Research labs and teaching cleanrooms coat small wafers with photoresist and similar solutions, a few at a time. They need a benchtop spin coater that gives the same film every time, that a student can set without a computer, and that fits in a fume hood beside other work. The wafer is held by the lab's own vacuum pump.

One run has two steps, each with its own speed and time. The user watches the wafer and can add drops during a run without opening the machine. It must not be driven while open or while the wafer is not held, and the wafer must stay held until it stands still. Resist, PGMEA, acetone, isopropanol and water will be spilt and wiped up daily. Waste goes to the lab's bottle.

The maker is a small instrument firm with machining, sheet-metal work, printing and assembly of its own. Its suppliers cast, mould, spin, extrude, forge, weld, plate, cut plastics and make circuit boards.

| Target | Value |
|---|---|
| Volume | 100 a year |
| Works cost | at most €2,000 |
| Wafer (SEMI M1, 2 inch) | 50.8 × 0.28 mm, flat 15.9 mm; room for 100 mm later |
| Speed, either step | 300 to 7,000 rpm |
| Step times | to 10 s, then to 100 s |
| Run-out at the wafer's seat | at most 0.03 mm |
| Bench space, shut, without hoses and leads | 300 wide × 360 deep × 200 mm high |
| Height while open | at most 400 mm |
| Mass | at most 7 kg |
| Hand on the edge of the open work space | 100 N down |
| Knock on the lid, open or shut | 10 N |
| Liquid kept from the drive, outlet blocked | 100 ml |
| Pump | 300 mbar absolute, 6 mm tube |
| Mains | 100 to 120 V, IEC 60320 C13 lead |
| Duty, room | 20 coatings an hour, 5 to 40 °C |

# The design

**What the wafer asks for**

A 2-inch wafer weighs 1.3 g. Placed 1 mm off centre at 8,000 rpm (838 rad/s), it pulls sideways with 0.0013 × 838² × 0.001 = 0.9 N. That is small, so grip is a matter of groove area and not of pump size. A 46 mm chuck leaves 2.4 mm of wafer over the edge, and 1.1 mm at the flat, so resist running round the rim doesn't reach the vacuum. Three ring grooves and a cross, 1 mm wide, open about 300 mm². If I let the machine run from 400 mbar below the room's pressure, the grooves alone hold 300 × 0.04 = 12 N. With friction of 0.2 that resists 2.4 N, against the 0.9 N needed.

Twenty coatings an hour at up to 110 s is 61% running time, so I size motor and cooling for continuous running.

**Turning the wafer with a vacuum through the middle**

A panel-mounted brushless driver with dial and display, and its 30 W motor, can be bought for 100 to 120 V. The motor runs from 80 to 4,000 rpm. Coupled straight under the spindle it misses 7,000 rpm, and it also blocks the spindle's lower end, so the vacuum would have to enter sideways between two seals. I set the motor 64.3 mm behind the spindle and drive with a toothed belt, 60 teeth to 30. That gives 160 to 8,000 rpm and leaves the spindle's tail free for one lip seal. At top speed the motor gives 30 W / 419 rad/s = 0.072 N·m, or 0.034 N·m at the spindle after 5% belt loss. I estimate seal and bearing friction at 0.005 N·m, still to be measured.

The spindle is 420 stainless, hardened where the 6 mm tail runs in the PTFE seal, and ground in one holding. It runs in two 608 bearings, preloaded by a wave washer. The chuck sits on a 1:5 taper, which centres it without play, and two flats above the taper drive it. A parallel bore would need clearance, and that clearance would take up part of the 0.03 mm run-out.

Bearing housing and drain block stand on a milled 6 mm plate, the motor hangs under it, and four posts carry it from the base. Belt pull and vibration stay out of the thin top sheet.

**Keeping solvent in the bowl**

The bowl is 140 mm across with its mouth turned in to 130 mm, which leaves 15 mm a side round a later 100 mm wafer. A moulded bowl needs a tool that 100 a year won't pay for. Spinning in 304 needs only a split mandrel. I estimate 118 MPa in the 1.5 mm floor under the 100 N hand. At 1 mm it would be 2.25 times that, 266 MPa, above the roughly 205 MPa at which annealed 304 yields.

A turned stem is welded into the floor and stands 10 mm above it. With the drain blocked, the bowl holds π × 6.85² × 1.0 = 147 cm³ to the stem's top, less about 13 cm³ for stem and sloping floor. A slinger on the spindle throws stray drops into a trough with its own weep pipe. The main drain has a bore of at least 8 mm, so that a skin of dried resist doesn't close it.

The bowl rises through a hole in a 1 mm stainless deck. A rubber ring with a sponge bead closes the gap, and a sponge cord seals the deck's edges.

**Controls, case and the 200 mm height**

A controller of my own would need firmware and its upkeep, spread over 100 machines a year. The cost aim settles it: the bought driver stores two speeds, two bought analogue timers (12 s and 120 s) set the times, and a relay board joins them. A snap-shut guard and clear caps keep solvent off the driver and timers.

Side by side, guard, timers and two buttons take 235 mm, which sets the case width of 258 mm. Timers set above the guard would add 50 mm up the slope, or 48 mm of height: 230 mm over the handle, against 200. The front leans back 15° to face the user.

The frame is two 4 mm side plates screwed to sawn aluminium rails, with laser-cut panels. This needs no tooling. Side plates and base weigh about 1.4 kg in aluminium; in steel of the same thickness they would add 2.7 kg and break the 7 kg limit.

**The lid as window, guard and switch**

The lid is 5 mm acrylic with an 8 mm dosing hole under a swinging cover, enough for a pipette's tip. Through a 40 mm hole a finger could reach the turning wafer, 22 mm below the lid; behind a round hole of 8 mm, ISO 13857 asks only 5 mm of distance. The lid weighs 0.17 kg and, with handle and cover, loads the hinge with 0.20 N·m. A 0.3 N·m friction hinge holds it anywhere. Glass would stand acetone, but at 0.36 kg it loads the hinge with 0.32 N·m before the handle is added. The handle is glass-filled polyamide, because acetone attacks ABS.

The shut lid presses a plunger switch 65 mm from the hinge; 1 mm of lift there is 0.9° of lid. Lid switch, vacuum switch and stop button lie in series with the relay that feeds mains to the driver. The valve joins pump and chuck only under the shut lid. A capacitor holds it in for 3 to 6 s after the lid lifts, because I estimate that the spindle takes about 2 s to run out.

**Making and building it**

Round parts, apart from the spun bowl and the lid's cover, are turned, with the faces that must agree cut in one chucking. Sheet parts are laser-cut and, where they need it, drilled in a jig. Motor, driver, timers, switches, valve, hinge, seals, belt, bearings and power supply are bought.

Base, feet, base rails, posts and the electrics on the base go together first. The drive is built and belted on the bench, then set on its posts. Sides and the other rails follow, then the front. The rear panel slides on along the weep pipe. After jar and drain pipe come gasket, deck and bowl. The posts have 0.75 mm of play each way in the base, so the whole drive is shifted until the bowl is centred in its ring. Chuck and lid go on last.

**Check against the brief**

- Volume: met; no piece made for it needs a moulding or casting tool.
- Works cost: not costed. Bought controls, the untooled frame and the spun bowl serve it, but prices and shop hours still have to be summed against the €2,000.
- Wafer: met for 2 inch. For 100 mm there is room; that chuck is still to be designed and tested.
- Speed: met by ratio, 160 to 8,000 rpm. Above 6,000 rpm the torque falls, to three quarters at the top.
- Times: met, 12 s and 120 s.
- Same film every time: not shown. How closely speed, ramp and times repeat has to be measured, and the film's thickness with them, over a series of wafers.
- Run-out: to be tested on every machine.
- Bench space: met. Width is 260 mm over screw heads. Depth is 321 mm: 23 of guard, 256 to the rear panel, 42 of liquid trap. Height is 181.5 mm over the handle.
- Open height: met, 343 mm as the lid passes upright. Fully open, it brings the depth to 332 mm.
- Mass: met, about 6.1 kg by my sum of the pieces.
- 100 N hand: to be tested; the 118 MPa is an estimate.
- 10 N knock: to be tested. At 339 mm height it tips with 3.4 N·m. If the weight acts near the spindle, 6.1 kg holds the machine down with 60 N × 85 mm = 5.1 N·m.
- Blocked outlet: met, about 130 ml.
- Pump and mains: met, with a 6 mm push-in port and a C14 inlet. The pump's 300 mbar absolute is about 700 below the room's pressure, and the vacuum switch closes at 400.
- Waste: open. Drain and weep pipe end in hose tails at the rear, the lower one 92 mm above the bench, and run by fall alone. The buyer must be asked whether the bottle's mouth can stand below that.
- Duty and room: to be tested. About 20 W of estimated loss leaves through slots in base and rear.

Three needs are missed and must be met before release; the model that follows has the cure for none of them.

The lid has no lock, so a quick hand can reach a chuck that is still running out; a lock must hold the lid until the spindle stands. Its bolt and place, the signal that the spindle stands, and its part in the circuit have to be worked out.

The brief has acetone wiped up daily, and it attacks the acrylic of lid and cover and the polycarbonate of guard, caps and buttons. All of these need materials that stand it. A lid of 5 mm toughened glass wants its holes at least 10 mm from the edge, where the handle's now leave 4.75 mm, and soft bushes at every screw. With handle and a glass cover it would load the hinge with about 0.38 N·m, so it also needs a stronger hinge. For guard, caps and buttons I have to find bought ones that stand acetone, or design a shield over them.

Some weak spots remain. The valve's hold must be checked against the run-out at top speed. A line clogged ahead of the vacuum switch looks like a held wafer, so the user shuts the lid on a bare chuck each day and checks that the display stays dark. A stuck run relay is not signalled. Changing the belt means taking off the vacuum chamber, and the deck or a side plate.

design.py (build123d, millimetres) builds the pieces and their assembly, and ends with product, the parts list, where each made piece names the folder of its shop programs. Its other words: bodies: what moves as one, the first standing still; joins: how the copies of a body hold; joints: a tree, each at 0 in the pose drawn; stops: copies that meet at the end of a range; couples: gears, screws, belts and cables; followers: pushed along until they touch; order: each copy with the way it comes from, and how far; show: about six seconds of the product at work; yearly: how many are made in a year; spec: the ratings, loads, sizes and flows of such a product; drives: what moves each axis; tools: tool points with their payload; harnesses: wires and cables with their ends, holds and runs, cut to length. Part 1 of 5:

FILE: design.py
"""Benchtop two-step spin coater: belt-driven vacuum spindle in a bowl, under a hinged clear lid."""
import math

from build123d import *


UP = (Align.CENTER, Align.CENTER, Align.MIN)
DOWN = (Align.CENTER, Align.CENTER, Align.MAX)
SIDES = (-1, 1)
CLEAR = {3: 3.4, 4: 4.5}  # clearance holes
CLOSE_M3, CLOSE_M4 = 3.2, 4.3
PITCH = {3: 0.5, 4: 0.7, 5: 0.8}
EDGE, LEAD, CORNER_R = 0.3, 0.5, 0.5  # broken edges, lead-ins of bores and spigots, and the corners of panels
DRILL_POINT = 118
PANEL_PLAY, RUN_PLAY = 0.2, 0.06  # on the diameter: a part in its panel, and a shaft in a bought unit
SPRING_M3, WASHER_M4, SPRING_M4, TOOTHED_T, NUT_M4, TAG_T = 1, 0.8, 1.2, 0.5, 3.2, 0.8  # thicknesses of washers, nut and ring tag
CAP_HEADS = {3: (5.5, 3, 2.5), 4: (7, 4, 3)}  # ISO 4762: diameter, height and key
BUTTON_HEADS = {3: (5.7, 1.65, 2, 2.6), 4: (7.6, 2.2, 2.5, 3.2)}  # ISO 7380: the same, and the flat on top
LOW_HEAD, LOW_HEAD_H, LOW_HEAD_R = 7, 1, 0.7  # the case's M3 screws
LOBE_TIPS, LOBE_ROOTS, LOBE_R, LOBE_DEPTH = 2.4, 1.75, 0.45, 1.2  # their six-lobe socket, ISO 10664 no. 8

# Case. On the sloping front, v runs up the slope from the foot of the side plates.
CASE_W, CASE_D, CASE_H, CASE_Z = 258, 258, 135, 5
LEAN = 15
SIN, COS, TAN = (f(math.radians(LEAN)) for f in (math.sin, math.cos, math.tan))
SIDE_T = 4
INNER_W = CASE_W - 2 * SIDE_T
SHEET_W = INNER_W - 0.6
PANEL_T, PANEL_H, PANEL_V = 2, 130, 4.5
PANEL_SCREW_X = (-120, 0, 120)
DECK_Z, DECK_T, DECK_BEND, DECK_LIP = 139, 1, 1, 4.6
DECK_UNDER = DECK_Z - DECK_T
DECK_HOLE = 143.2
REAR_Y = 256  # outside of the rear panel
REAR_Z = DECK_UNDER - PANEL_H
RAIL, CROSS_DEPTH, CROSS_END = 10, 15, 11  # bar sections, and the end screws from the panel
RAIL_X = (INNER_W - RAIL) / 2
HINGE_RAIL_DEPTH, HINGE_RAIL_ENDS = 30, (CROSS_END, 25)  # two screws at each end take the lid's moment
PANEL_THREAD, END_THREAD, RAIL_SIDE_SCREWS = 8, 9, (-60, 60)
BASE_RAIL_Y, BASE_RAIL_L, BASE_SCREW_Y = 130, 210, (40, 130, 220)
DECK_RAIL_Y, DECK_RAIL_L, DECK_SCREW_Y = 132, 183, (55, 236)
DECK_RAIL_NOTCH = (11.5, 6)  # the rail's nose reaches over the cross rail, and carries the gasket into the corner
SPONGE_D, SPONGE_BEND, REBATE_W, REBATE_DEPTH = 2.5, 1.5, 2, 1.7  # the deck squeezes its gasket 32%, its front lip 25%
FOOT_D, FOOT_TIP, FOOT_H, FOOT_SEAT, FOOT_SINK, FOOT_WASHER = 20, 17, 10, 2.8, 9, 10.6
FEET = [(s * 104, y) for y in (34, 224) for s in SIDES]
BASE_T, BASE_FRONT, BASE_BACK, BASE_R = 5, 21, 238.5, 2
BASE_TOP = FOOT_H + BASE_T
BASE_VENTS = [(x, 62) for x in range(-96, 61, 12)]  # air comes in under the controls
REAR_VENTS = [(x, 106) for x in range(24, 115, 6)]  # and leaves behind the motor
VENT_L, REAR_VENT_W = 30, 3

FRONT = Plane((0, 0, CASE_Z), x_dir=(1, 0, 0), z_dir=(0, -COS, SIN)).location
REAR = Plane((0, REAR_Y, 0), x_dir=(1, 0, 0), z_dir=(0, -1, 0)).location  # z points into the case
FLIP = Rot(180, 0, 0)

# Bowl and drain
AXIS_Y = 147
BOWL_D, BOWL_MOUTH, BOWL_H, BOWL_Z = 140, 130, 40, 120.5
BOWL_T = 1.5  # the floor bears a hand's 100 N on the rim with 118 MPa
BOWL_CORNER = 3
GUTTER_R, FLOOR_SLOPE = 51, 3  # the floor and the stem's flange both fall to the gutter in which the drain lies
FLOOR_Z = BOWL_Z + BOWL_T
RING_W, RING_H, RING_R = 2.7, 2.8, 1.3
RING_GAP, RING_LIP, RING_LIP_Z, RING_SQUEEZE = 0.6, 2.4, 2.1, 0.7  # the ring's sponge bead seals on the bowl, which still lifts out by hand
STEM_FLANGE, STEM_PAD, STEM_PAD_H, STEM_OD, STEM_ID, STEM_H, STEM_SPIGOT = 72, 52, 2, 22, 18, 10, 3.5
STEM_PILOT, STEM_FILLET, BOWL_HOLE = 33.9, 1, STEM_FLANGE + 0.1  # the flange is welded into the bowl's floor
STUD_R, STUD_TURNS, STUD_L, STUD_OUT = 21, (0, 130, 230), 16, 8.5  # unevenly spaced: the bowl seats only with its stub in the drain
BOWL_STUDS = [(STUD_R * math.cos(math.radians(a)), STUD_R * math.sin(math.radians(a))) for a in STUD_TURNS]
BONDED_ID, BONDED_WEB, BONDED_OD, BONDED_T, BONDED_LIP = 4.5, 5.4, 7, 1, 0.15  # bonded seal M4: the nut clamps steel on steel
DOME_NUT_H, DOME_NUT_D, DOME_NUT_THREAD = 8, 6.6, 4.8  # DIN 1587 M4
CORD, GLAND_DEPTH, GLAND_W = 1.5, 1.15, 2.1  # all O-rings are squeezed 23%
SEAL_LEAD = 1  # length of the taper that leads a seal in
DRAIN_X, DRAIN_D, DRAIN_BORE = -45, 12, 9  # wide enough to stay open under a skin of dried resist
STUB_L, STUB_D, STUB_BORE, STUB_NECK, STUB_HOLE, STUB_RING, STUB_RING_Z = 9, 11.9, 8, 10.9, 11, 9.5, 116
BLOCK_W, BLOCK_FRONT, BLOCK_BACK, BLOCK_TOP, BLOCK_SCREWS = 20, -10, 40, 119.5, (-4, 18)
SOCKET_Z, LEAD_IN, BLOCK_THREAD = 94, 0.6, 13  # the socket's floor lies level with the outlet, so that it runs dry
PIPE_D, PIPE_Z, PIPE_FALL, PIPE_L = 14, 98, 3, 122
PIPE_THREAD, PIPE_RELIEF, PIPE_RELIEF_W, PIPE_TIP_ROOM = 20, 10.7, 2, 3  # M12 x 1
PIPE_SEAT, PIPE_SEAT_L, PIPE_RING, PIPE_RING_AT = 13.9, 8, 11.5, 23.5  # screwed home on its shoulder and sealed by an O-ring
PIPE_FLATS, PIPE_FLATS_W, PIPE_FLATS_AT = 12, 6, 103
HOSE_D, BARB_D, BARB_TIP, BARB_L, BARB_LAND, HOSE_TAIL = 12, 13, 11, 4, 1, 14  # tail for a hose of 12 bore
WEEP_D, WEEP_BORE, WEEP_L, WEEP_Z, WEEP_FALL = 8, 5, 115, 108.5, 5  # the slinger's trough has an outlet of its own at the rear
WEEP_HOSE, WEEP_BARB, WEEP_TIP = 7, 7.8, 6.2  # tail for a hose of 7 bore, which goes to the waste bottle beside the drain's
WEEP_SEAT, WEEP_SEAT_L, WEEP_TIGHT = 7.5, 6, 0.04
GROMMET_WALL, GROMMET_RIM, GROMMET_LIP = 2, 2.5, 2

# Spindle: heights above the bench
TAIL_Z, TAIL_D, TAIL_TIP, TAIL_LEAD = 56, 6, 4.8, 1.6
THREAD_Z, THREAD_TOP, FINE_PITCH, THREAD_LEAD = 65, 72, 1, 0.7
UNDERCUT, UNDERCUT_W = 0.2, 1  # the grinding wheel runs out here, at both shoulders
TAIL_BORE, NOSE_BORE, BORE_STEP_Z = 3, 4, 90
NUT_Z, NUT_H = 66, 4
PULLEY_Z, PULLEY_L, PULLEY_HUB_L, PULLEY_FACE = NUT_Z + NUT_H, 16, 7, 7
BEARING_ID, BEARING_OD, BEARING_W = 8, 22, 7  # ISO 15, size 608
BEARING_LAND, BEARING_SHIELD, SHIELD_BORE, SHIELD_SINK, TRACK_R, TRACK_BALL, TRACK_PLAY = 12.5, 18.5, 12.6, 0.3, 6, 0.8, 0.02
LOW_BEARING_Z, TOP_BEARING_Z = 89, 104
COLLAR_Z = TOP_BEARING_Z + BEARING_W
WAVE_H = 1.2
NOSE_D, NOSE_Z, NOSE_TOP, NOSE_TAPER = 10, 122, 135, 1 / 5  # the ground taper centres the chuck without play, and seals it
TANG_D, TANG_FLATS, TANG_Z = 7.2, 6, 131.5  # two flats above the taper drive the chuck, and leave the vacuum bore clear for a cleaning rod
SPACER_D, SPACER_BORE, FLAT, FLAT_W = 11.5, 8.1, 0.5, 5
BEARING_SPACER_L, PULLEY_SPACER_L = TOP_BEARING_Z - LOW_BEARING_Z - BEARING_W, LOW_BEARING_Z - PULLEY_Z - PULLEY_L
SET_SCREW_Z, SET_SCREW_L, SET_SCREW_KEY = PULLEY_Z + PULLEY_L - PULLEY_HUB_L / 2, 4, 2
SLINGER_Z, SLINGER_D, SLINGER_H, SLINGER_HUB, SLINGER_BORE = 113, 31, 8.5, 14, 9.92  # pressed over a knurl onto the collar, 0.08 tight
SKIRT_ID, SKIRT_DEPTH, SLINGER_RIM_H, SLINGER_ROOF_H = 27.4, 2.5, 4, 4.8
COLLAR_TOP = SLINGER_Z + SKIRT_DEPTH
CHUCK_Z, CHUCK_TOP, CHUCK_D, CHUCK_HUB = 123, 138, 46, 16
CHUCK_RIM_T, CHUCK_PORT, CHUCK_TAPER_L, CHUCK_DEPTH = 2, 2, 9, 12.5
NOSE_TIP, CHUCK_MOUTH, CHUCK_THROAT = (NOSE_D - NOSE_TAPER * (z - NOSE_Z) for z in (TANG_Z, CHUCK_Z, CHUCK_Z + CHUCK_TAPER_L))
POCKET_D, POCKET_W, POCKET_R = 7.9, TANG_FLATS + 0.1, 1.5  # takes the tang: the chuck is turned until it drops onto the taper
CHUCK_SKIRT_ID, CHUCK_SKIRT_OD, CHUCK_SKIRT_H, CHUCK_ROOF_H, CHUCK_CONE_H = 25, 28, 7, 10, 11  # overlaps the stem without touching it
CHUCK_GROOVES, GROOVE_W, GROOVE_DEPTH = (6, 12.5, 19), 1, 0.5
WAFER_D, WAFER_T, WAFER_FLAT = 50.8, 0.28, 15.9  # SEMI M1, 2 inch

# Drive
PLATE_Z, PLATE_T, PLATE_W, PLATE_FRONT, PLATE_BACK, PLATE_R = 62, 6, 120, -36, 100, 6
PLATE_TOP = PLATE_Z + PLATE_T
POST_D, POST_THREAD = 12, 11
POST_HOLE = 5.5  # in the base: the whole drive shifts 0.75 each way, until the bowl stands centred in the deck's ring
POSTS = [(s * 51, y) for y in (-27, 82) for s in SIDES]  # from the spindle
HOUSING_D, HOUSING_FOOT, HOUSING_FOOT_T, REGISTER = 50, 68, 5, 30
HOUSING_SCREW_R, HOUSING_SCREW_TURNS = 29, (30, 150, 210, 330)
HOUSING_SCREWS = [(HOUSING_SCREW_R * math.cos(math.radians(a)), HOUSING_SCREW_R * math.sin(math.radians(a))) for a in HOUSING_SCREW_TURNS]
DOWEL_D, DOWEL_L, DOWEL_TIGHT, DOWEL_SLIP = 4, 10, 3.98, 4.02  # reamed tight in the plate, and free in the housing's foot
DOWELS = [(s * HOUSING_SCREW_R, 0) for s in SIDES]  # they centre the bearing housing on the plate's register
TROUGH_D, TROUGH_Z, LIP_D, LIP_Z = 34, 108, 25, 114.5
HOUSING_NECK, ROOF_Z, STUD_THREAD = 16, 85.5, 11  # the roof is that of the pulley's room
HOUSING_WINDOWS = [(0, SET_SCREW_Z), (-90, SET_SCREW_Z), (0, 76)]  # turn and height: two lead to the set screws, one shows the belt
CLIP_GROOVE, CLIP_W = 23, 1.1  # DIN 472, 22 x 1
BELT_SLOT, BELT_SLOT_H, BELT_SLOT_FROM, BELT_SLOT_R = 32, 12, 6, 4
CHAMBER_D, CHAMBER_FLATS, CHAMBER_Z, PORT_Z = 44, 40, 47, 52
CHAMBER_TOP, CHAMBER_SPIGOT = PLATE_TOP - 0.5, REGISTER - 0.03  # the spigot centres the seal in the plate's register, and ends short of the housing
NUT_ROOM, NUT_ROOM_Z, WELL_D, WELL_Z = 20, 65, 10, 51  # the port's lower edge lies under the well's floor, so that it runs dry into the trap
PORT, PORT_THREAD, PORT_STUD = 5, 7, 4  # all vacuum ports are M5
CHAMBER_SCREWS = [(sx * 13, sy * 13) for sx in SIDES for sy in SIDES]
KEY_HOLE = 6  # in the base, under each of these: with the chamber off, the belt slips down over its pulley and under the spindle's tail
SEAL_OD, SEAL_W, SEAL_Z, SEAL_TIGHT, SEAL_WALL, SEAL_BACK = 16, 7, 57, 0.06, 0.8, 9
SEAL_LIP_T, SEAL_LIP_Z, SEAL_LIP_L = 0.6, 3.5, 1.5
BELT_PITCH, BELT_TEETH, BELT_W, BELT_BACK, BELT_LAND = 2, 110, 6, 0.376, 0.254
MOTOR_TEETH, SPINDLE_TEETH = 60, 30
LARGE_FLANGE, LARGE_HUB, SMALL_FLANGE, SMALL_HUB, FLANGE_T = 42, 20, 22, 16, 1
LARGE_R, SMALL_R = (teeth * BELT_PITCH / (2 * math.pi) for teeth in (MOTOR_TEETH, SPINDLE_TEETH))
BELT_FREE = (BELT_TEETH - (MOTOR_TEETH + SPINDLE_TEETH) / 2) * BELT_PITCH
CENTRES = round((BELT_FREE + math.sqrt(BELT_FREE ** 2 - 8 * (LARGE_R - SMALL_R) ** 2)) / 4, 2)  # closes the belt
MOTOR_SQ, MOTOR_L, MOTOR_FLANGE, MOTOR_PILOT, MOTOR_SHAFT, MOTOR_SHAFT_L = 60, 42, 6, 54, 8, 24
MOTOR_D, MOTOR_CORNER, MOTOR_PILOT_H, MOTOR_HOLE_R, MOTOR_FLAT_L, ROTOR_L = 58, 4, 2, 35, 16, 30
MOTOR_OUTLET, MOTOR_OUTLET_Z, MOTOR_CABLE, MOTOR_CABLE_PITCH, MOTOR_BUSH = 4, -25, 5, 14, 10  # the sensor cable leaves above the phase cable
CLIPS_AT = [(-57, -8), (-57, -16)]  # the phase cable's clip under the drive plate, the sensor cable's on top of it
CLIP_REACH, CLIP_TAIL, CLIP_T, CLIP_WIDE = 8, 4, 1, 10
MOTOR_HOLES = [(MOTOR_HOLE_R * math.cos(math.radians(a)), MOTOR_HOLE_R * math.sin(math.radians(a))) for a in range(45, 360, 90)]
BELT_SLACK, BELT_TAKE_UP = 5, 2  # the motor slides forward until the belt passes the pulley's flange, and back to tension it
MOTOR_TRAVEL, MOTOR_SLOT_Y, MOTOR_SLOT = BELT_SLACK + BELT_TAKE_UP, CENTRES + (BELT_TAKE_UP - BELT_SLACK) / 2, MOTOR_PILOT + 0.4
FLANGE_NUT_H = 4.6  # the motor's serrated nuts hold themselves, so that one key sets the belt
MOTOR_RPM, MOTOR_NM, MOTOR_PEAK, BELT_YIELD = 4000, 0.096, 0.144, 0.95
STEP_UP = MOTOR_TEETH / SPINDLE_TEETH

# Lid
LID_W, LID_FRONT, LID_BACK, LID_T, LID_CORNER, LID_HOLE = 160, 65, 256, 5, 30, 8  # the hole passes a pipette's tip, and keeps fingers off the wafer
LID_Z = BOWL_Z + BOWL_H
LID_TOP = LID_Z + LID_T
LID_OPEN = 100
COVER_D, COVER_T, COVER_PIVOT = 60, 3, 24.5
RETICLE, RETICLE_CROSS, ENGRAVE = (20, 40), (58, 40), 0.3  # circles and lines to centre the work by
KNOB_D, KNOB_H, KNOB_SCREW, PIVOT_SCREW = 7, 7.2, 8, 14
INSERT_D, INSERT_HOLE, INSERT_L, INSERT_PROUD = 4, 4.1, 5, 2.5  # the knob is screwed down on it; it stays 0.5 clear of the lid
COVER_SPRING = 0.6  # fitted height of the friction spring
HANDLE_PITCH, HANDLE_SCREW_Y, HANDLE_THREAD = 76, 7, 7
# Level sections of the handle above its upright foot, and of the room for the fingers: height, length, front, back, front and rear corner radii
HANDLE_ROWS = [(3.5, 92, 0.5, 20, 3.5, 10), (6, 89, 2, 19, 3, 10), (9, 84, 2.5, 17, 2.5, 9), (12, 77, 2.5, 14, 2, 7.5),
               (14.5, 68, 2.5, 10.5, 1.5, 5), (16, 57, 3.5, 7, 1, 2)]
GRIP_ROWS = [(0, 58, -10, 17, 1, 11), (5.5, 52.5, -10, 15.5, 1, 11), (10, 46.5, -10, 12.5, 1, 9), (13, 39, -10, 8.5, 1, 6), (14, 31, -10, 6, 1, 3)]
HINGE_L, HINGE_Y, HINGE_R, HINGE_T, HINGE_KNUCKLE = 60, 252, 4.5, 2, 10
HINGE_Z = LID_Z - HINGE_R
HINGE_LID_SCREWS = [(s * 25, -9) for s in SIDES]  # from the hinge's axis
HINGE_BOSS, HINGE_REACH, HINGE_WEB = 7, 14, 3  # tapped bosses at the ends of the moving leaf
HINGE_PIN, HINGE_GAP, HINGE_TAIL, HINGE_FOOT = 4, 0.2, 7, 1
HINGE_LEAF_X, HINGE_LEAF_Z, HINGE_SET = 14, 145, 1.6  # slots let the lid be set flat on the rim
HINGE_BLOCK, HINGE_BLOCK_H, HINGE_BLOCK_X = 12, 10, 24  # the block clamps the deck to the hinge rail
HINGE_BLOCK_BACK = HINGE_Y - HINGE_R
HINGE_BLOCK_Y = HINGE_BLOCK_BACK - HINGE_BLOCK / 2
HINGE_BLOCK_SCREWS = [(s * HINGE_BLOCK_X, HINGE_BLOCK_Y) for s in SIDES]
HINGE_RING, HINGE_RING_SEAT = 5, 8.2  # O-rings under the block seal its screws' holes in the deck
SWITCH_X, SWITCH_Y, SWITCH_D, SWITCH_NUT, SWITCH_UNDER, SWITCH_TRAVEL = 75, 187, 5, 2.5, 12.5, 1.5
SWITCH_SPARE = 0.5  # its nuts are set so that this much travel is left with the lid on the rim
SWITCH_NOSE, SWITCH_NOSE_L, PLUNGER_D, PLUNGER_L, PLUNGER_OUT = 4, 5, 2, 9, 1.5
SWITCH_TOP = LID_Z - DECK_Z - PLUNGER_OUT

# Motor driver and its guard. Places on the front panel are x and v, heights are above its face.
DRIVER_AT = (-74, 71.5)
DRIVER_W, DRIVER_H, DRIVER_R, DRIVER_FACE, DRIVER_BROW = 60, 100, 2.5, 21, 22.5
DRIVER_CUT, DRIVER_BODY, DRIVER_DEPTH, DRIVER_SCREW_V, DRIVER_SEAT = (53, 81), (52, 80), 60, 45, 15
DRIVER_FLANGE, FACEPLATE_T, FACEPLATE_Z, SNAP_Z, SNAP_D, SNAP_L = (57, 98.2, 1), 1.5, 13, 14.5, 1, 10
DRIVER_VENTS, DRIVER_VENT = range(-20, 21, 5), (2, 2, 40)
DRIVER_FRONT_Z = DRIVER_FACE - FACEPLATE_T
# Behind the faceplate: two set-up keys, the ramp potentiometer, two windows, and dimples along the flange
SETUP_KEYS, SETUP_KEY, RAMP_POT_AT, RAMP_POT, SETUP_GAP, SETUP_DEPTH = [(s * 11.5, 19) for s in SIDES], 4.8, (15.5, -6.5), 6, 0.3, 1
DRIVER_WINDOWS, DRIVER_WINDOW = [(-22.5, 0), (-22.5, -20)], (5, 12)
FLANGE_DIMPLES, FLANGE_DIMPLE = [(x, s * DRIVER_SCREW_V) for x in (-20, -10, 10, 20) for s in SIDES], 4
# Sockets in the driver's back as x, v, width, height and depth: Micro-Fit 2x2 and 2x3, pluggable 5.08 x 3 and 3.81 x 6.
# Those at mains potential lie low, those for signals high
DRIVER_SOCKETS = {"phase": (12, -8, 7.1, 7.1, 6), "sensor": (16, 14, 10.1, 7.1, 6),
                  "mains": (-8, -18, 15.5, 15.2, 8), "control": (0, 27, 23.8, 11.2, 6)}
BROW_V, BROW_SLOPE, WINDOW_W, WINDOW_H, WINDOW_R = 14.5, (14, 11.5), 58.4, 34.5, 1.8
FACEPLATE_GRIP, FACEPLATE_GRIP_AT, FACEPLATE_TAB = (3.4, 16, 3), (29, -18, 17), (20, 1.4, 3)
DIGITS, DIGITS_AT, DIGIT_PITCH, DIGIT_BAR, DIGIT_BAR_W, DIGIT_GAP, DISPLAY = 4, (1.5, 32.5), 8, 4, 1.3, 0.2, (38, 13, 0.7)
DIAL_V, DIAL_D, DIAL_TOP, DIAL_H, DIAL_R, DIAL_HOLE, DIAL_DISH, DIAL_DISH_DEPTH = -20, 32, 26.5, 6.5, 1.5, 33.4, 42, 1
DIAL_SHAFT, DIAL_SHAFT_L = 6, 8
DIMPLE_TURN, DIMPLE_AT, DIMPLE_R, DIMPLE_DEPTH, PIP_AT, PIP_R, PIP_H = 18, 9, 11, 1.5, 10.5, 5, 0.8
RUN_V, RUN_TRAVEL, RUN_WELL, RUN_SLIDER = 9.5, 3, (20.5, 8.6, 1.5), (16.5, 7, 2)
RUN_HORN, RUN_HORN_PITCH, RUN_MARK, RUN_MARK_V = (4.5, 7, 5), 12, (1.6, 4, 3.2), 1.5
DIRECTION_AT, DIRECTION_TRAVEL, DIRECTION_WELL, DIRECTION_KNOB = (16.5, 3), 2.5, (4.6, 7.4, 0.6), (3.2, 3.2, 3.5)
RUN_STEM, DIRECTION_STEM, STEM_PLAY = (6, 3, 4.4), (2, 2, 4.4), 0.1
GUARD_W, GUARD_H, GUARD_R, GUARD_T = 82, 116.5, 13, 12.5
GUARD_LUG, GUARD_LUG_H = 48.5, 95.5
DOOR_FLANGE, DOOR_FLANGE_R, DOOR_LUG, DOOR_LUG_X, DOOR_LUG_R = 17, 2, 22, 39.5, 3
# Level sections of the door's dome, up to its flat pane, and of the room in it: height, width, length and corner radius
DOME_ROWS = [(DOOR_FLANGE, 73, 110.5, 11), (23, 71, 109.5, 8), (27, 67.5, 108, 5), (29, 60, 106, 1.5)]
DOME_ROOM_ROWS = [(GUARD_T, 70, 107.5, 9.5), (20, 67.5, 106.5, 7.5), (25, 64, 105.5, 4.5), (27.5, 59, 104, 1.5)]
GASKET_EDGE, GASKET_W, GASKET_H = 0.8, 2.8, 3  # the seal in the door's flange
DOOR_HINGE_X, KNUCKLE_R, KNUCKLE_L, DOOR_OPEN = -44, 2.5, 18, 110
DOOR_PIN, DOOR_PIN_PLAY, DOOR_EAR, DOOR_EAR_L, DOOR_EAR_ROOM = 2, 0.1, 4, 6, 6.4
LATCH_V, LATCH_W, LATCH_ROOM, LATCH_X, LATCH_Z, LATCH_OPEN = 26.5, 15, 16, 45.3, 19.3, 45
CATCH_Z, CATCH_W, LATCH_SLOT, LATCH_SLOT_Z = 7, 11, 4.6, 14.5

# Timers and buttons
TIMERS_AT = [(12, 73), (62.5, 73)]
TIMER, TIMER_R, TIMER_BEZEL, TIMER_CUT, TIMER_BODY = 48, 0.8, 6, 45.2, 44.8  # IEC 61554, 48 x 48
TIMER_NOTCH, TIMER_NOTCH_PITCH = (9, 1, 2), 26
TIMER_DEPTH, TIMER_SHAFT, TIMER_SHAFT_L = 52, 4, 8
OCTAL_PINS, OCTAL_R, OCTAL_PIN, OCTAL_PIN_L, OCTAL_POST, OCTAL_POST_L = 8, 8.7, 2.4, 11, 7.8, 14  # IEC 60067 octal base
SOCKET_W, SOCKET_DEPTH, SOCKET_PITCH, SOCKET_ROWS, SOCKET_WELL, SOCKET_BAY = 44, 17, 10, 35, 5, (8, 9)
CLAMP_H, CLAMP_T, CLAMP_DEPTH, CLAMP_LUG = 58, 3, 14, 8
TIMER_DIAL, TIMER_DIAL_TOP, TIMER_DIAL_H, TIMER_KNURLS, TIMER_KNURL = 38, 14, 7.8, 120, 0.4
TIMER_LENS, TIMER_LENS_T, TIMER_HUB, TIMER_HUB_H, TIMER_SWEEP = 33.4, 1.2, 10.5, 9.5, 125
TIMER_SCALE, TIMER_SCALE_H, TIMER_SCALE_BORE, UNIT_WINDOW, UNIT_V = 33, 4.5, 18, (5, 3), -11
TICKS, TICK_R, TICK_W = {61: 1.8, 13: 3}, 16.1, 0.3  # number and length
POINTER, POINTER_Z, POINTER_T = [(-1.1, 4), (1.1, 4), (0.2, 16), (-0.2, 16)], 4.9, 0.6
TIMER_LAMPS, TIMER_LAMP, TIMER_RECESS = [(-18.8, 14.5), (-15, 18.5)], (3.6, 1.8), 1  # output and power
MODE_AT, MODE_WINDOW, MODE_WINDOW_V = (17, 16), (3, 2.8, 1), 20.8
RANGE_AT, SELECTOR_D, SELECTOR_SLOT = [(s * 17, -17) for s in SIDES], 4.2, (2.8, 0.6, 1.4)
CAP, CAP_R, CAP_FROM, CAP_TOP, CAP_WALL, CAP_PULL = 50, 1.6, 3.5, 18, 1.5, 30
BUTTONS_AT = [(105.5, 87.5), (105.5, 57.5)]
BUTTON, BUTTON_BEZEL, BUTTON_BEVEL, BUTTON_FLOOR, BUTTON_TRAVEL = 18, 2, 1.5, 0.4, 1.5
BUTTON_CAP, BUTTON_WELL, BUTTON_TOP, BUTTON_LENS_T = 13, 13.3, 4.8, 0.7
BUTTON_HOLE, BUTTON_THREAD, BUTTON_BLOCK, BUTTON_DEPTH, BUTTON_STEM, BUTTON_STEM_L = 16, 12, 14, 24, 8, 6
BUTTON_NUT, BUTTON_NUT_H = 19, 4
BUTTON_TABS, BUTTON_TAB = [(x, v) for v in (3, -3) for x in (-3, 3)], (2.8, 0.5, 6)  # the contact's come first, then the lamp's

# Mains inlet, IEC 60320 C14, with fuse and switch; places on the rear panel are x and height
INLET_AT, INLET_CUT, INLET_CUT_R, INLET_DEPTH = (-96, 92), (27.5, 47.5), 1, 24
INLET_BEZEL, INLET_BEZEL_T, INLET_BODY, INLET_SNAP_W = (31, 51.5, 2), 3, (27.1, 47.1, 2.3), 8
INLET_WELL, INLET_WELL_Y, INLET_WELL_DEPTH, INLET_WELL_CORNER = (24.6, 16.6), -13.5, 16.5, 5
INLET_PINS, INLET_PIN, INLET_TAB = [(-7, -15.5), (7, -15.5), (0, -11.5)], (2, 4, 15), (0.8, 4.8, 8)
FUSE_DRAWER, FUSE_GAP, FUSE_GAP_DEPTH = (23, 7), 0.5, 1.5
ROCKER_Y, ROCKER_Z, ROCKER_WELL, ROCKER_W, ROCKER_SWING = 14, 2, (19.2, 13, 9), 12.6, 18
# The switch's two poles lie one above the other, line below neutral; each has its feed and its load tab along the way that the rocker tips.
FEED_TABS, LOAD_TABS = ([(x, ROCKER_Y + y) for y in (-3.5, 3.5)] for x in (-4, 4))
EARTH_AT = (-96, 46)

# Power relay in the driver's mains, inside the rear panel
RELAY_AT, RELAY_BODY, RELAY_FLANGE, RELAY_FLANGE_T, RELAY_SCREWS = (-69, 100), (21.5, 28, 36), 8, 2, (-20, 20)
RELAY_POLES, RELAY_TABS, RELAY_TAB = (-5, 5), {"feed": -11, "load": -4, "coil": 11}, (4.8, 0.5, 7)

# Vacuum line
# The trap hangs outside the rear panel. Places on its head are x and the height above its underside.
TRAP_AT, TRAP_W, TRAP_H, TRAP_STEP, TRAP_BACK = (85, 29), 40, 55, 24, 20
JAR_GAP = 2  # between the jar's knurled flange and the panel
JAR_Y, TRAP_DEPTH = JAR_GAP + TRAP_W / 2, JAR_GAP + TRAP_W
TRAP_SCREWS, TRAP_THREAD = [(s * 16, z) for z in (6, 29) for s in SIDES], 9
TRAP_PORTS, PORT_HOLE = [(s * 8.5, 18.5) for s in SIDES], 14.4  # from the chuck, and to the vacuum switch: both open in the roof over the jar
TRAP_ROOF, TRAP_TAPPED, TRAP_DROP_Y, TRAP_RISER_Y = 14.5, 12, JAR_Y + 2, JAR_Y - 6
JAR_THREAD, JAR_PITCH, JAR_NECK, JAR_RELIEF, JAR_RELIEF_W, JAR_RING = 30, 1.5, 9, 27.7, 3, 32
JAR_D, JAR_BORE, JAR_L, JAR_FLOOR, JAR_FLANGE_T = 28, 24, 18, 2, 5  # it holds 9 ml below the filter
VALVE_Z, VALVE_W, VALVE_H, VALVE_DEPTH, VALVE_ORIFICE, VALVE_GAP = 43, 30, 18, 20, 2, 0.5
VALVE_SCREWS, VALVE_PORTS, VALVE_RING, VALVE_RING_SEAT = (-11, 11), (-4, 4), 3, 6.4  # the chuck's port lies below the pump's
VALVE_COIL, VALVE_VENT, VALVE_VENT_L = (22, 30, 16), 8, 7
FILTER_D, FILTER_L, FILTER_FLATS, FILTER_HEX = 7, 9, 8, 3  # keeps mist and chips of wafer out of the valve and the pump
FITTING_L, FITTING_D, FITTING_BODY, FITTING_FLATS, FITTING_HEX, FITTING_BORE = 19, 11.8, 16.5, 12, 4, 2.5
COLLET_D, COLLET_RIM, COLLET_RIM_T, TUBE_D, TUBE_DEPTH = 8, 10, 1.4, 6, 17
SENSOR_D, SENSOR_L, SENSOR_HEX = 16, 30, 5

# Electrics on the base
SUPPLY_AT, SUPPLY_HOLES, SUPPLY_THREAD = (-87, 156), (-19.5, 19.5), 3.5
SUPPLY_L, SUPPLY_W, SUPPLY_H, SUPPLY_STEP, SUPPLY_FLOOR = 62.5, 51, 28, 14, 1.5
SUPPLY_POLES, SUPPLY_PITCH, SUPPLY_EDGE, SUPPLY_BLOCK, SUPPLY_BLOCK_H, SUPPLY_BARRIER = 5, 7.62, 3, 12, 15, (1.5, 23)
SUPPLY_TERMINALS = [((SUPPLY_L - SUPPLY_STEP) / 2, SUPPLY_EDGE - SUPPLY_W / 2 + (k + 0.5) * SUPPLY_PITCH, SUPPLY_BLOCK_H) for k in range(SUPPLY_POLES)]
SUPPLY_VENTS, SUPPLY_VENT, SUPPLY_VENT_PITCH = 4, 5, 8
TERMINAL_HEAD, TERMINAL_HEAD_H = 5.4, 2.5
STRIP_AT, STRIP_POLES, STRIP_PITCH, STRIP_L, STRIP_H, STRIP_ROW = (-86, 213), 3, 10, 38, 22, 13
STRIP_POLE_W, STRIP_CORE, STRIP_ENTRY, STRIP_ENTRY_DEPTH, STRIP_SLOT = 9.6, (29, 34, 21), 3.4, 10, (3.4, 2.6, 8)
STRIP_SCREWS, STRIP_SEAT, STRIP_FOOT = (-19, 19), 3, 8
BOARD_AT, BOARD_W, BOARD_L, BOARD_T, BOARD_R = (87, 160), 50, 100, 1.6, 2
BOARD_HOLES = [(sx * 21, sy * 46) for sx in SIDES for sy in SIDES]
STANDOFF, STANDOFF_FLATS, STANDOFF_THREAD, STANDOFF_RELIEF = 8, 5.5, 6, 0.75
BOND_AT = (-51, 93)  # the drive plate's earth screw, from the spindle

# Cable tie mounts: each screw's place, and the turn that lays the bridge along the wires
TIE_REACH, TIE_W, TIE_L, TIE_SEAT, TIE_H, TIE_SLOT = 10, 6, 8, 3, 5.5, (4, 3.5)
RAIL_TIE_Y = (105, 155)
RAIL_TIES = [(-RAIL_X, RAIL_TIE_Y[1], 0), (-RAIL_X, RAIL_TIE_Y[0], 0), (RAIL_X, RAIL_TIE_Y[0], 180)]
BASE_TIES = [(-10, 112, 90), (16, 124, -60)]
TOP_TIES = [(x, 229, 90) for x in (60, -30)]  # under the hinge rail, above the belt

# Places that several pieces share
AXIS = Pos(0, AXIS_Y, 0)
MOTOR = Pos(0, AXIS_Y + CENTRES, PLATE_Z)
DRIVER = FRONT * Pos(*DRIVER_AT)
TIMERS = [FRONT * Pos(*at) for at in TIMERS_AT]
BUTTONS = [FRONT * Pos(*at) for at in BUTTONS_AT]
INLET = REAR * Pos(*INLET_AT) * Rot(0, 180, 0)
ROCKER = INLET * Pos(0, ROCKER_Y, ROCKER_Z)
TRAP = Pos(TRAP_AT[0], REAR_Y, TRAP_AT[1])
TRAP_FACE = Rot(90, 0, 0)  # the head's face on the rear panel; z points into the case
VALVE = TRAP * TRAP_FACE * Pos(0, VALVE_Z)
RELAY = REAR * Pos(*RELAY_AT, PANEL_T)
SUPPLY = Pos(*SUPPLY_AT, BASE_TOP) * Rot(0, 0, -90)
STRIP = Pos(*STRIP_AT, BASE_TOP)
HINGE = Pos(0, HINGE_Y, HINGE_Z)
PIPE_IN_BLOCK = Pos(0, BLOCK_BACK - PIPE_SEAT_L - PIPE_THREAD, PIPE_Z - PLATE_TOP) * Rot(-90 - PIPE_FALL, 0, 0)
DRAIN = Pos(DRAIN_X, AXIS_Y, PLATE_TOP)
WEEP_IN_HOUSING = Pos(0, HOUSING_D / 2, WEEP_Z - PLATE_TOP) * Rot(-90 - WEEP_FALL, 0, 0)
WEEP = AXIS * Pos(0, 0, PLATE_TOP) * WEEP_IN_HOUSING * Pos(0, 0, -WEEP_SEAT_L)
GROMMETS = {d: (start.X, start.Z - (REAR_Y - PANEL_T / 2 - start.Y) * math.tan(math.radians(fall)))  # by the pipe's diameter
            for d, start, fall in ((PIPE_D, (DRAIN * PIPE_IN_BLOCK).position, PIPE_FALL), (WEEP_D, WEEP.position, WEEP_FALL))}
# A cross rail's origin is the middle of the face that takes the panel; its z points at the panel, its y upward.
CROSS_RAILS = [FRONT * Pos(0, PANEL_V + v, -PANEL_T) for v in (RAIL / 2, PANEL_H - RAIL / 2)]
CROSS_RAILS += [REAR * Pos(0, REAR_Z + v, PANEL_T) * Rot(0, 180, 0) for v in (RAIL / 2, PANEL_H - RAIL / 2)]
BASE_RAIL_AT, DECK_RAIL_AT = (BASE_RAIL_Y, BASE_TOP + RAIL / 2), (DECK_RAIL_Y, DECK_UNDER - RAIL / 2)
SIDE_SCREWS = [(y + dy, z) for y, z in (BASE_RAIL_AT, DECK_RAIL_AT) for dy in RAIL_SIDE_SCREWS]
SIDE_SCREWS += [tuple((rail * Pos(0, 0, -CROSS_END)).position)[1:] for rail in CROSS_RAILS[:3]]
SIDE_SCREWS += [(REAR_Y - PANEL_T - end, DECK_UNDER - RAIL / 2) for end in HINGE_RAIL_ENDS]
BASE_SCREWS = [(s * RAIL_X, y) for s in SIDES for y in BASE_SCREW_Y]
DECK_SCREWS = [(s * RAIL_X, y) for s in SIDES for y in DECK_SCREW_Y]


def half_section(*points):
    """The half section (radius, height) of a round piece."""
    with BuildSketch(Plane.XZ, mode=Mode.PRIVATE) as section:
        Polygon(*points, align=None)
    return section.sketch


def drilling(diameter, depth):
    """What a twist drill takes out, with its point, at that depth below the origin."""
    radius = diameter / 2
    point = depth + radius / math.tan(math.radians(DRILL_POINT / 2))
    with BuildPart(mode=Mode.PRIVATE) as hole:
        revolve(half_section((0, LEAD), (0, -point), (radius, -depth), (radius, LEAD)), Axis.Z)
    return hole.part


def rounded_section(z, width, length, radius):
    """A rectangle with round corners, at that height."""
    with BuildSketch(Plane.XY.offset(z), mode=Mode.PRIVATE) as section:
        RectangleRounded(width, length, radius)
    return section.sketch


def hexagon(flats, z=0):
    with BuildSketch(Plane.XY.offset(z), mode=Mode.PRIVATE) as section:
        RegularPolygon(flats / 2, 6, major_radius=False)
    return section.sketch


def rims(part, diameter, z):
    """The circular edges of that diameter at that height."""
    return [e for e in part.edges().filter_by(GeomType.CIRCLE) if abs(2 * e.radius - diameter) < 0.001 and abs(e.arc_center.Z - z) < 0.001]


# ---------------------------------------------------------------- Case


def make_side_plate():
    top = CASE_Z + CASE_H
    with BuildPart() as plate:
        with BuildSketch() as outline:
            Polygon((0, CASE_Z), (CASE_D, CASE_Z), (CASE_D, top), (CASE_H * TAN, top), align=None)
            fillet(outline.vertices(), CORNER_R)
            with Locations(*SIDE_SCREWS):
                Circle(CLEAR[3] / 2, mode=Mode.SUBTRACT)
        extrude(amount=SIDE_T)
    return plate.part


def make_cross_rail(depth=CROSS_DEPTH, ends=(CROSS_END,)):
    with BuildPart() as rail:
        Box(INNER_W, RAIL, depth, align=DOWN)
        with Locations((0, RAIL / 2)):  # takes the deck's gasket; the lower rails are the same piece
            Box(INNER_W, 2 * REBATE_DEPTH, 2 * REBATE_W, mode=Mode.SUBTRACT)
        with Locations(*[(x, 0) for x in PANEL_SCREW_X]):
            Hole(3 / 2, PANEL_THREAD)
        with Locations(*[Pos(s * INNER_W / 2, 0, -end) * Rot(0, s * 90, 0) for s in SIDES for end in ends]):
            Hole(3 / 2, END_THREAD)
    return rail.part


# Upright threads through the hinge rail, as size, x and distance from the rear panel
HINGE_RAIL_TAPS = [(size, s * x, REAR_Y - PANEL_T - y) for size, x, y in ((4, HINGE_BLOCK_X, HINGE_BLOCK_Y), (3, RAIL_X, DECK_SCREW_Y[1])) for s in SIDES]
HINGE_RAIL_TAPS += [(3, -x, REAR_Y - PANEL_T - y) for x, y, _ in TOP_TIES]


def make_hinge_rail():
    with BuildPart() as rail:
        add(make_cross_rail(HINGE_RAIL_DEPTH, HINGE_RAIL_ENDS))
        with Locations(*[(s * INNER_W / 2, RAIL / 2) for s in SIDES]):
            Box(2 * REBATE_W, 2 * REBATE_DEPTH, HINGE_RAIL_DEPTH, align=DOWN, mode=Mode.SUBTRACT)
        for size, x, back in HINGE_RAIL_TAPS:
            with Locations(Pos(x, 0, -back) * Rot(90, 0, 0)):
                Hole(size / 2)
    return rail.part


BASE_RAIL_TAPS = [y - BASE_RAIL_Y for y in BASE_SCREW_Y + RAIL_TIE_Y]
DECK_RAIL_TAPS = [DECK_SCREW_Y[0] - DECK_RAIL_Y]


def side_rail(length, upright_holes):
    with BuildPart() as rail:
        Box(RAIL, length, RAIL)
        with Locations(*[(0, y) for y in upright_holes]):
            Hole(3 / 2)
        with Locations(*[Pos(0, y) * Rot(0, 90, 0) for y in RAIL_SIDE_SCREWS]):
            Hole(3 / 2)
    return rail.part


def make_base_rail():
    return side_rail(BASE_RAIL_L, BASE_RAIL_TAPS)


def make_deck_rail():
    with BuildPart() as rail:
        add(side_rail(DECK_RAIL_L, DECK_RAIL_TAPS))
        with Locations(*[(s * RAIL / 2, 0, RAIL / 2) for s in SIDES]):  # a rebate in both edges, so that the rail suits either side
            Box(2 * REBATE_W, DECK_RAIL_L, 2 * REBATE_DEPTH, mode=Mode.SUBTRACT)
        with Locations((0, -DECK_RAIL_L / 2, -RAIL / 2)):
            Box(RAIL, *DECK_RAIL_NOTCH, align=(Align.CENTER, Align.MIN, Align.MIN), mode=Mode.SUBTRACT)
    return rail.part


BASE_TAPS = [(4, *at) for at in FEET]
BASE_TAPS += [(3, BOARD_AT[0] + x, BOARD_AT[1] + y) for x, y in BOARD_HOLES]
BASE_TAPS += [(3, STRIP_AT[0] + x, STRIP_AT[1]) for x in STRIP_SCREWS]
BASE_TAPS += [(3, x, y) for x, y, _ in BASE_TIES]
BASE_HOLES = [(CLEAR[3], *at) for at in BASE_SCREWS]
BASE_HOLES += [(CLEAR[3], SUPPLY_AT[0], SUPPLY_AT[1] + y) for y in SUPPLY_HOLES]
BASE_HOLES += [(POST_HOLE, x, AXIS_Y + y) for x, y in POSTS]
BASE_HOLES += [(KEY_HOLE, x, AXIS_Y + y) for x, y in CHAMBER_SCREWS]


def make_base():
    with BuildPart() as base:
        with BuildSketch():
            with Locations((0, (BASE_FRONT + BASE_BACK) / 2)):
                RectangleRounded(SHEET_W, BASE_BACK - BASE_FRONT, BASE_R)
            with Locations(*BASE_VENTS):
                SlotOverall(VENT_L, BASE_T, rotation=90, mode=Mode.SUBTRACT)
        extrude(amount=BASE_T)
        for size, x, y in BASE_HOLES + BASE_TAPS:
            with Locations((x, y)):
                Hole(size / 2)
    return base.part


def panel_screws(low):
    return [(x, low + v) for x in PANEL_SCREW_X for v in (RAIL / 2, PANEL_H - RAIL / 2)]


def panel_blank(low):
    """The outline of a panel with its six screw holes; low is its lower edge."""
    with BuildSketch(mode=Mode.PRIVATE) as blank:
        with Locations((0, low + PANEL_H / 2)):
            RectangleRounded(SHEET_W, PANEL_H, CORNER_R)
        with Locations(*panel_screws(low)):
            Circle(CLEAR[3] / 2, mode=Mode.SUBTRACT)
    return blank.sketch


def make_front_panel():
    with BuildPart() as panel:
        extrude(panel_blank(PANEL_V), amount=-PANEL_T)
        with BuildSketch():
            with Locations(DRIVER_AT):
                Rectangle(*DRIVER_CUT)
                with GridLocations(0, 2 * DRIVER_SCREW_V, 1, 2):
                    Circle(CLEAR[4] / 2)
            with Locations(*TIMERS_AT):
                Rectangle(TIMER_CUT, TIMER_CUT)
            with Locations(*BUTTONS_AT):
                Circle((BUTTON_HOLE + PANEL_PLAY) / 2)
        extrude(amount=-PANEL_T, mode=Mode.SUBTRACT)
    return panel.part


def make_rear_panel():
    with BuildPart() as panel:
        extrude(panel_blank(REAR_Z), amount=PANEL_T)
        with BuildSketch():
            with Locations(INLET_AT):
                RectangleRounded(*INLET_CUT, INLET_CUT_R)
            with Locations(EARTH_AT):
                Circle(CLEAR[4] / 2)
            for pipe, at in GROMMETS.items():
                with Locations(at):
                    Circle(pipe / 2 + GROMMET_WALL)
            with Locations(TRAP_AT):
                with Locations(*TRAP_PORTS):
                    Circle(PORT_HOLE / 2)  # passes a fitting's hexagon
                with Locations(*TRAP_SCREWS):
                    Circle(CLEAR[3] / 2)
                with Locations((0, VALVE_Z)):
                    RectangleRounded(VALVE_W + 2 * VALVE_GAP, VALVE_H + 2 * VALVE_GAP, CORNER_R)
            with Locations(RELAY_AT), Locations(*[(0, z) for z in RELAY_SCREWS]):
                Circle(CLEAR[3] / 2)
            with Locations(*REAR_VENTS):
                SlotOverall(VENT_L, REAR_VENT_W, rotation=90)
        extrude(amount=PANEL_T, mode=Mode.SUBTRACT)
    return panel.part

def make_deck():
    # The lip's outside lies in the plane of the front panel's back.
    corner = Vector((DECK_Z - CASE_Z) * TAN + PANEL_T / COS, DECK_Z)
    inside = Vector((DECK_UNDER - CASE_Z) * TAN + (PANEL_T + DECK_T) / COS, DECK_UNDER)
    tip = corner - Vector(SIN, COS) * DECK_LIP
    with BuildPart() as deck:
        with BuildSketch(Plane.YZ) as section:
            Polygon(corner, tip, tip + Vector(COS, -SIN) * DECK_T, inside, (REAR_Y, DECK_UNDER), (REAR_Y, DECK_Z), align=None)
            fillet(section.vertices().sort_by_distance(corner)[0], DECK_BEND + DECK_T)
            fillet(section.vertices().sort_by_distance(inside)[0], DECK_BEND)
        extrude(amount=SHEET_W / 2, both=True)
        with BuildSketch(Plane.XY.offset(DECK_UNDER)):
            with Locations((0, AXIS_Y)):
                Circle(DECK_HOLE / 2)
            with Locations(*DECK_SCREWS):
                Circle(CLEAR[3] / 2)
            with Locations(*HINGE_BLOCK_SCREWS):
                Circle(CLEAR[4] / 2)
            with Locations((SWITCH_X, SWITCH_Y)):
                Circle((SWITCH_D + PANEL_PLAY) / 2)
        extrude(amount=DECK_T, mode=Mode.SUBTRACT)
    return deck.part


# ---------------------------------------------------------------- Drive and spindle


def make_post():
    length = PLATE_Z - BASE_TOP
    with BuildPart() as post:
        Cylinder(POST_D / 2, length, align=UP)
        chamfer(post.edges().filter_by(GeomType.CIRCLE), EDGE)
        with Locations((0, 0, 0), (0, 0, length)):
            Hole(4 / 2, POST_THREAD)
    return post.part


PLATE_TAPS = {4: [*HOUSING_SCREWS, BOND_AT], 3: [*CHAMBER_SCREWS, *CLIPS_AT]}


def make_drive_plate():
    with BuildPart() as plate:
        with BuildSketch():
            with Locations((0, (PLATE_FRONT + PLATE_BACK) / 2)):
                RectangleRounded(PLATE_W, PLATE_BACK - PLATE_FRONT, PLATE_R)
            Circle(REGISTER / 2, mode=Mode.SUBTRACT)
            with Locations((0, MOTOR_SLOT_Y)):  # 60 square motor face: pilot 54, four holes on a circle of 70
                SlotCenterToCenter(MOTOR_TRAVEL, MOTOR_SLOT, rotation=90, mode=Mode.SUBTRACT)
                with Locations(*MOTOR_HOLES):
                    SlotCenterToCenter(MOTOR_TRAVEL, CLEAR[4], rotation=90, mode=Mode.SUBTRACT)
        extrude(amount=PLATE_T)
        with Locations(*POSTS, *[(DRAIN_X, y) for y in BLOCK_SCREWS]):
            Hole(CLEAR[4] / 2)
        with Locations(*DOWELS):
            Hole(DOWEL_TIGHT / 2)
        for size, points in PLATE_TAPS.items():
            with Locations(*points):
                Hole(size / 2)
    return plate.part


def make_bearing_housing():
    top, trough, lip = (z - PLATE_TOP for z in (BOWL_Z, TROUGH_Z, LIP_Z))
    shoulder, clip = COLLAR_Z + WAVE_H - PLATE_TOP, LOW_BEARING_Z - PLATE_TOP
    roof, neck = ROOF_Z - PLATE_TOP, HOUSING_NECK / 2
    weep = [drilling(WEEP_SEAT, WEEP_SEAT_L), drilling(WEEP_BORE, (HOUSING_D - TROUGH_D) / 2 + 1)]
    with BuildPart() as housing:
        revolve(half_section(
            (REGISTER / 2, 0), (HOUSING_FOOT / 2, 0), (HOUSING_FOOT / 2, HOUSING_FOOT_T), (HOUSING_D / 2, HOUSING_FOOT_T),
            (HOUSING_D / 2, top), (TROUGH_D / 2, top), (TROUGH_D / 2, trough), (LIP_D / 2, trough), (LIP_D / 2, lip),
            (neck, lip), (neck, shoulder), (BEARING_OD / 2, shoulder), (BEARING_OD / 2, roof), (REGISTER / 2, roof)), Axis.Z)
        chamfer(rims(housing, BEARING_OD, roof) + rims(housing, TROUGH_D, top) + rims(housing, HOUSING_D, top), LEAD)
        chamfer(rims(housing, REGISTER, 0) + rims(housing, HOUSING_FOOT, HOUSING_FOOT_T), EDGE)
        with Locations((0, 0, clip)):
            Cylinder(CLIP_GROOVE / 2, CLIP_W, align=DOWN, mode=Mode.SUBTRACT)
        with BuildSketch():  # the belt's way out
            with Locations((0, BELT_SLOT_FROM)):
                RectangleRounded(BELT_SLOT, HOUSING_FOOT / 2, BELT_SLOT_R, align=(Align.CENTER, Align.MIN))
        extrude(amount=BELT_SLOT_H, mode=Mode.SUBTRACT)
        with Locations(*HOUSING_SCREWS):
            Hole(CLEAR[4] / 2)
        with Locations(*DOWELS):
            Hole(DOWEL_SLIP / 2)
        with Locations(*[(x, y, top) for x, y in BOWL_STUDS]):
            Hole(4 / 2, STUD_THREAD)
        with Locations(WEEP_IN_HOUSING):
            add(weep, mode=Mode.SUBTRACT)
        with Locations(*[Rot(0, 0, turn) * Pos(HOUSING_D / 2, 0, z - PLATE_TOP) * Rot(0, 90, 0) for turn, z in HOUSING_WINDOWS]):
            Hole(CLEAR[4] / 2, (HOUSING_D - REGISTER) / 2 + 1)
    return housing.part


def make_spindle():
    thread, step, collar, seat, taper, tang, top = (z - TAIL_Z for z in (THREAD_Z, BORE_STEP_Z, COLLAR_Z, COLLAR_TOP, NOSE_Z, TANG_Z, NOSE_TOP))
    nose, tip, rim, journal, tail = (d / 2 for d in (NOSE_D, NOSE_TIP, SPACER_D, BEARING_ID, TAIL_D))
    with BuildPart() as spindle:  # the slinger's knurled seat is drawn smooth
        revolve(half_section(
            (TAIL_BORE / 2, 0), (TAIL_TIP / 2, 0), (tail, TAIL_LEAD), (tail, thread), (journal - THREAD_LEAD, thread),
            (journal, thread + THREAD_LEAD), (journal, collar), (rim, collar), (rim, seat), (nose, seat), (nose, taper),
            (tip, tang), (TANG_D / 2, tang), (TANG_D / 2, top), (NOSE_BORE / 2, top), (NOSE_BORE / 2, step + EDGE), (TAIL_BORE / 2, step)), Axis.Z)
        chamfer(rims(spindle, TANG_D, top), LEAD)
        for radius, shoulder in ((tail, thread), (journal, collar)):
            with BuildSketch(Plane.XY.offset(shoulder)):
                Circle(NOSE_D)
                Circle(radius - UNDERCUT, mode=Mode.SUBTRACT)
            extrude(amount=-UNDERCUT_W, mode=Mode.SUBTRACT)
        with Locations(*[(s * (TANG_FLATS + TANG_D) / 2, 0, tang) for s in SIDES]):
            Box(TANG_D, TANG_D, top - tang, align=UP, mode=Mode.SUBTRACT)
        with Locations((journal, 0, SET_SCREW_Z - TAIL_Z)):
            Box(2 * FLAT, BEARING_ID, FLAT_W, mode=Mode.SUBTRACT)
    return spindle.part


def sleeve(outside, bore, length):
    with BuildPart() as tube:
        Cylinder(outside / 2, length, align=UP)
        Hole(bore / 2)
    return tube.part


def make_bearing_spacer():
    return sleeve(SPACER_D, SPACER_BORE, BEARING_SPACER_L)


def make_pulley_spacer():
    return sleeve(SPACER_D, SPACER_BORE, PULLEY_SPACER_L)


def make_slinger():
    bore, hub, skirt, rim = (d / 2 for d in (SLINGER_BORE, SLINGER_HUB, SKIRT_ID, SLINGER_D))
    with BuildPart() as slinger:
        revolve(half_section(
            (bore, SKIRT_DEPTH), (skirt, SKIRT_DEPTH), (skirt, 0), (rim, 0), (rim, SLINGER_RIM_H),
            (hub, SLINGER_ROOF_H), (hub, SLINGER_H), (bore, SLINGER_H)), Axis.Z)
        chamfer(rims(slinger, SLINGER_BORE, SKIRT_DEPTH), LEAD)
    return slinger.part


def make_vacuum_chamber():
    floor, port, seal, face, mouth, top = (z - CHAMBER_Z for z in (WELL_Z, PORT_Z, SEAL_Z, PLATE_Z, NUT_ROOM_Z, CHAMBER_TOP))
    well, room, spigot = WELL_D / 2, NUT_ROOM / 2, CHAMBER_SPIGOT / 2
    passage = drilling(PORT - PITCH[PORT], CHAMBER_FLATS / 2)
    with BuildPart() as chamber:
        revolve(half_section(
            (0, 0), (CHAMBER_D / 2, 0), (CHAMBER_D / 2, face), (spigot, face), (spigot, top), (room, top), (room, mouth),
            (SEAL_OD / 2 + EDGE, mouth), (SEAL_OD / 2, mouth - SEAL_LEAD), (SEAL_OD / 2, seal), (well, seal), (well, floor), (0, floor)), Axis.Z)
        chamfer(rims(chamber, 2 * spigot, top) + rims(chamber, CHAMBER_D, 0), EDGE)
        Box(CHAMBER_FLATS, 2 * CHAMBER_D, top, align=UP, mode=Mode.INTERSECT)
        with Locations(Pos(CHAMBER_FLATS / 2, 0, port) * Rot(0, 90, 0)):
            Hole(PORT / 2, PORT_THREAD)
            add(passage, mode=Mode.SUBTRACT)
        with Locations(*CHAMBER_SCREWS):
            Hole(CLEAR[3] / 2)
    return chamber.part
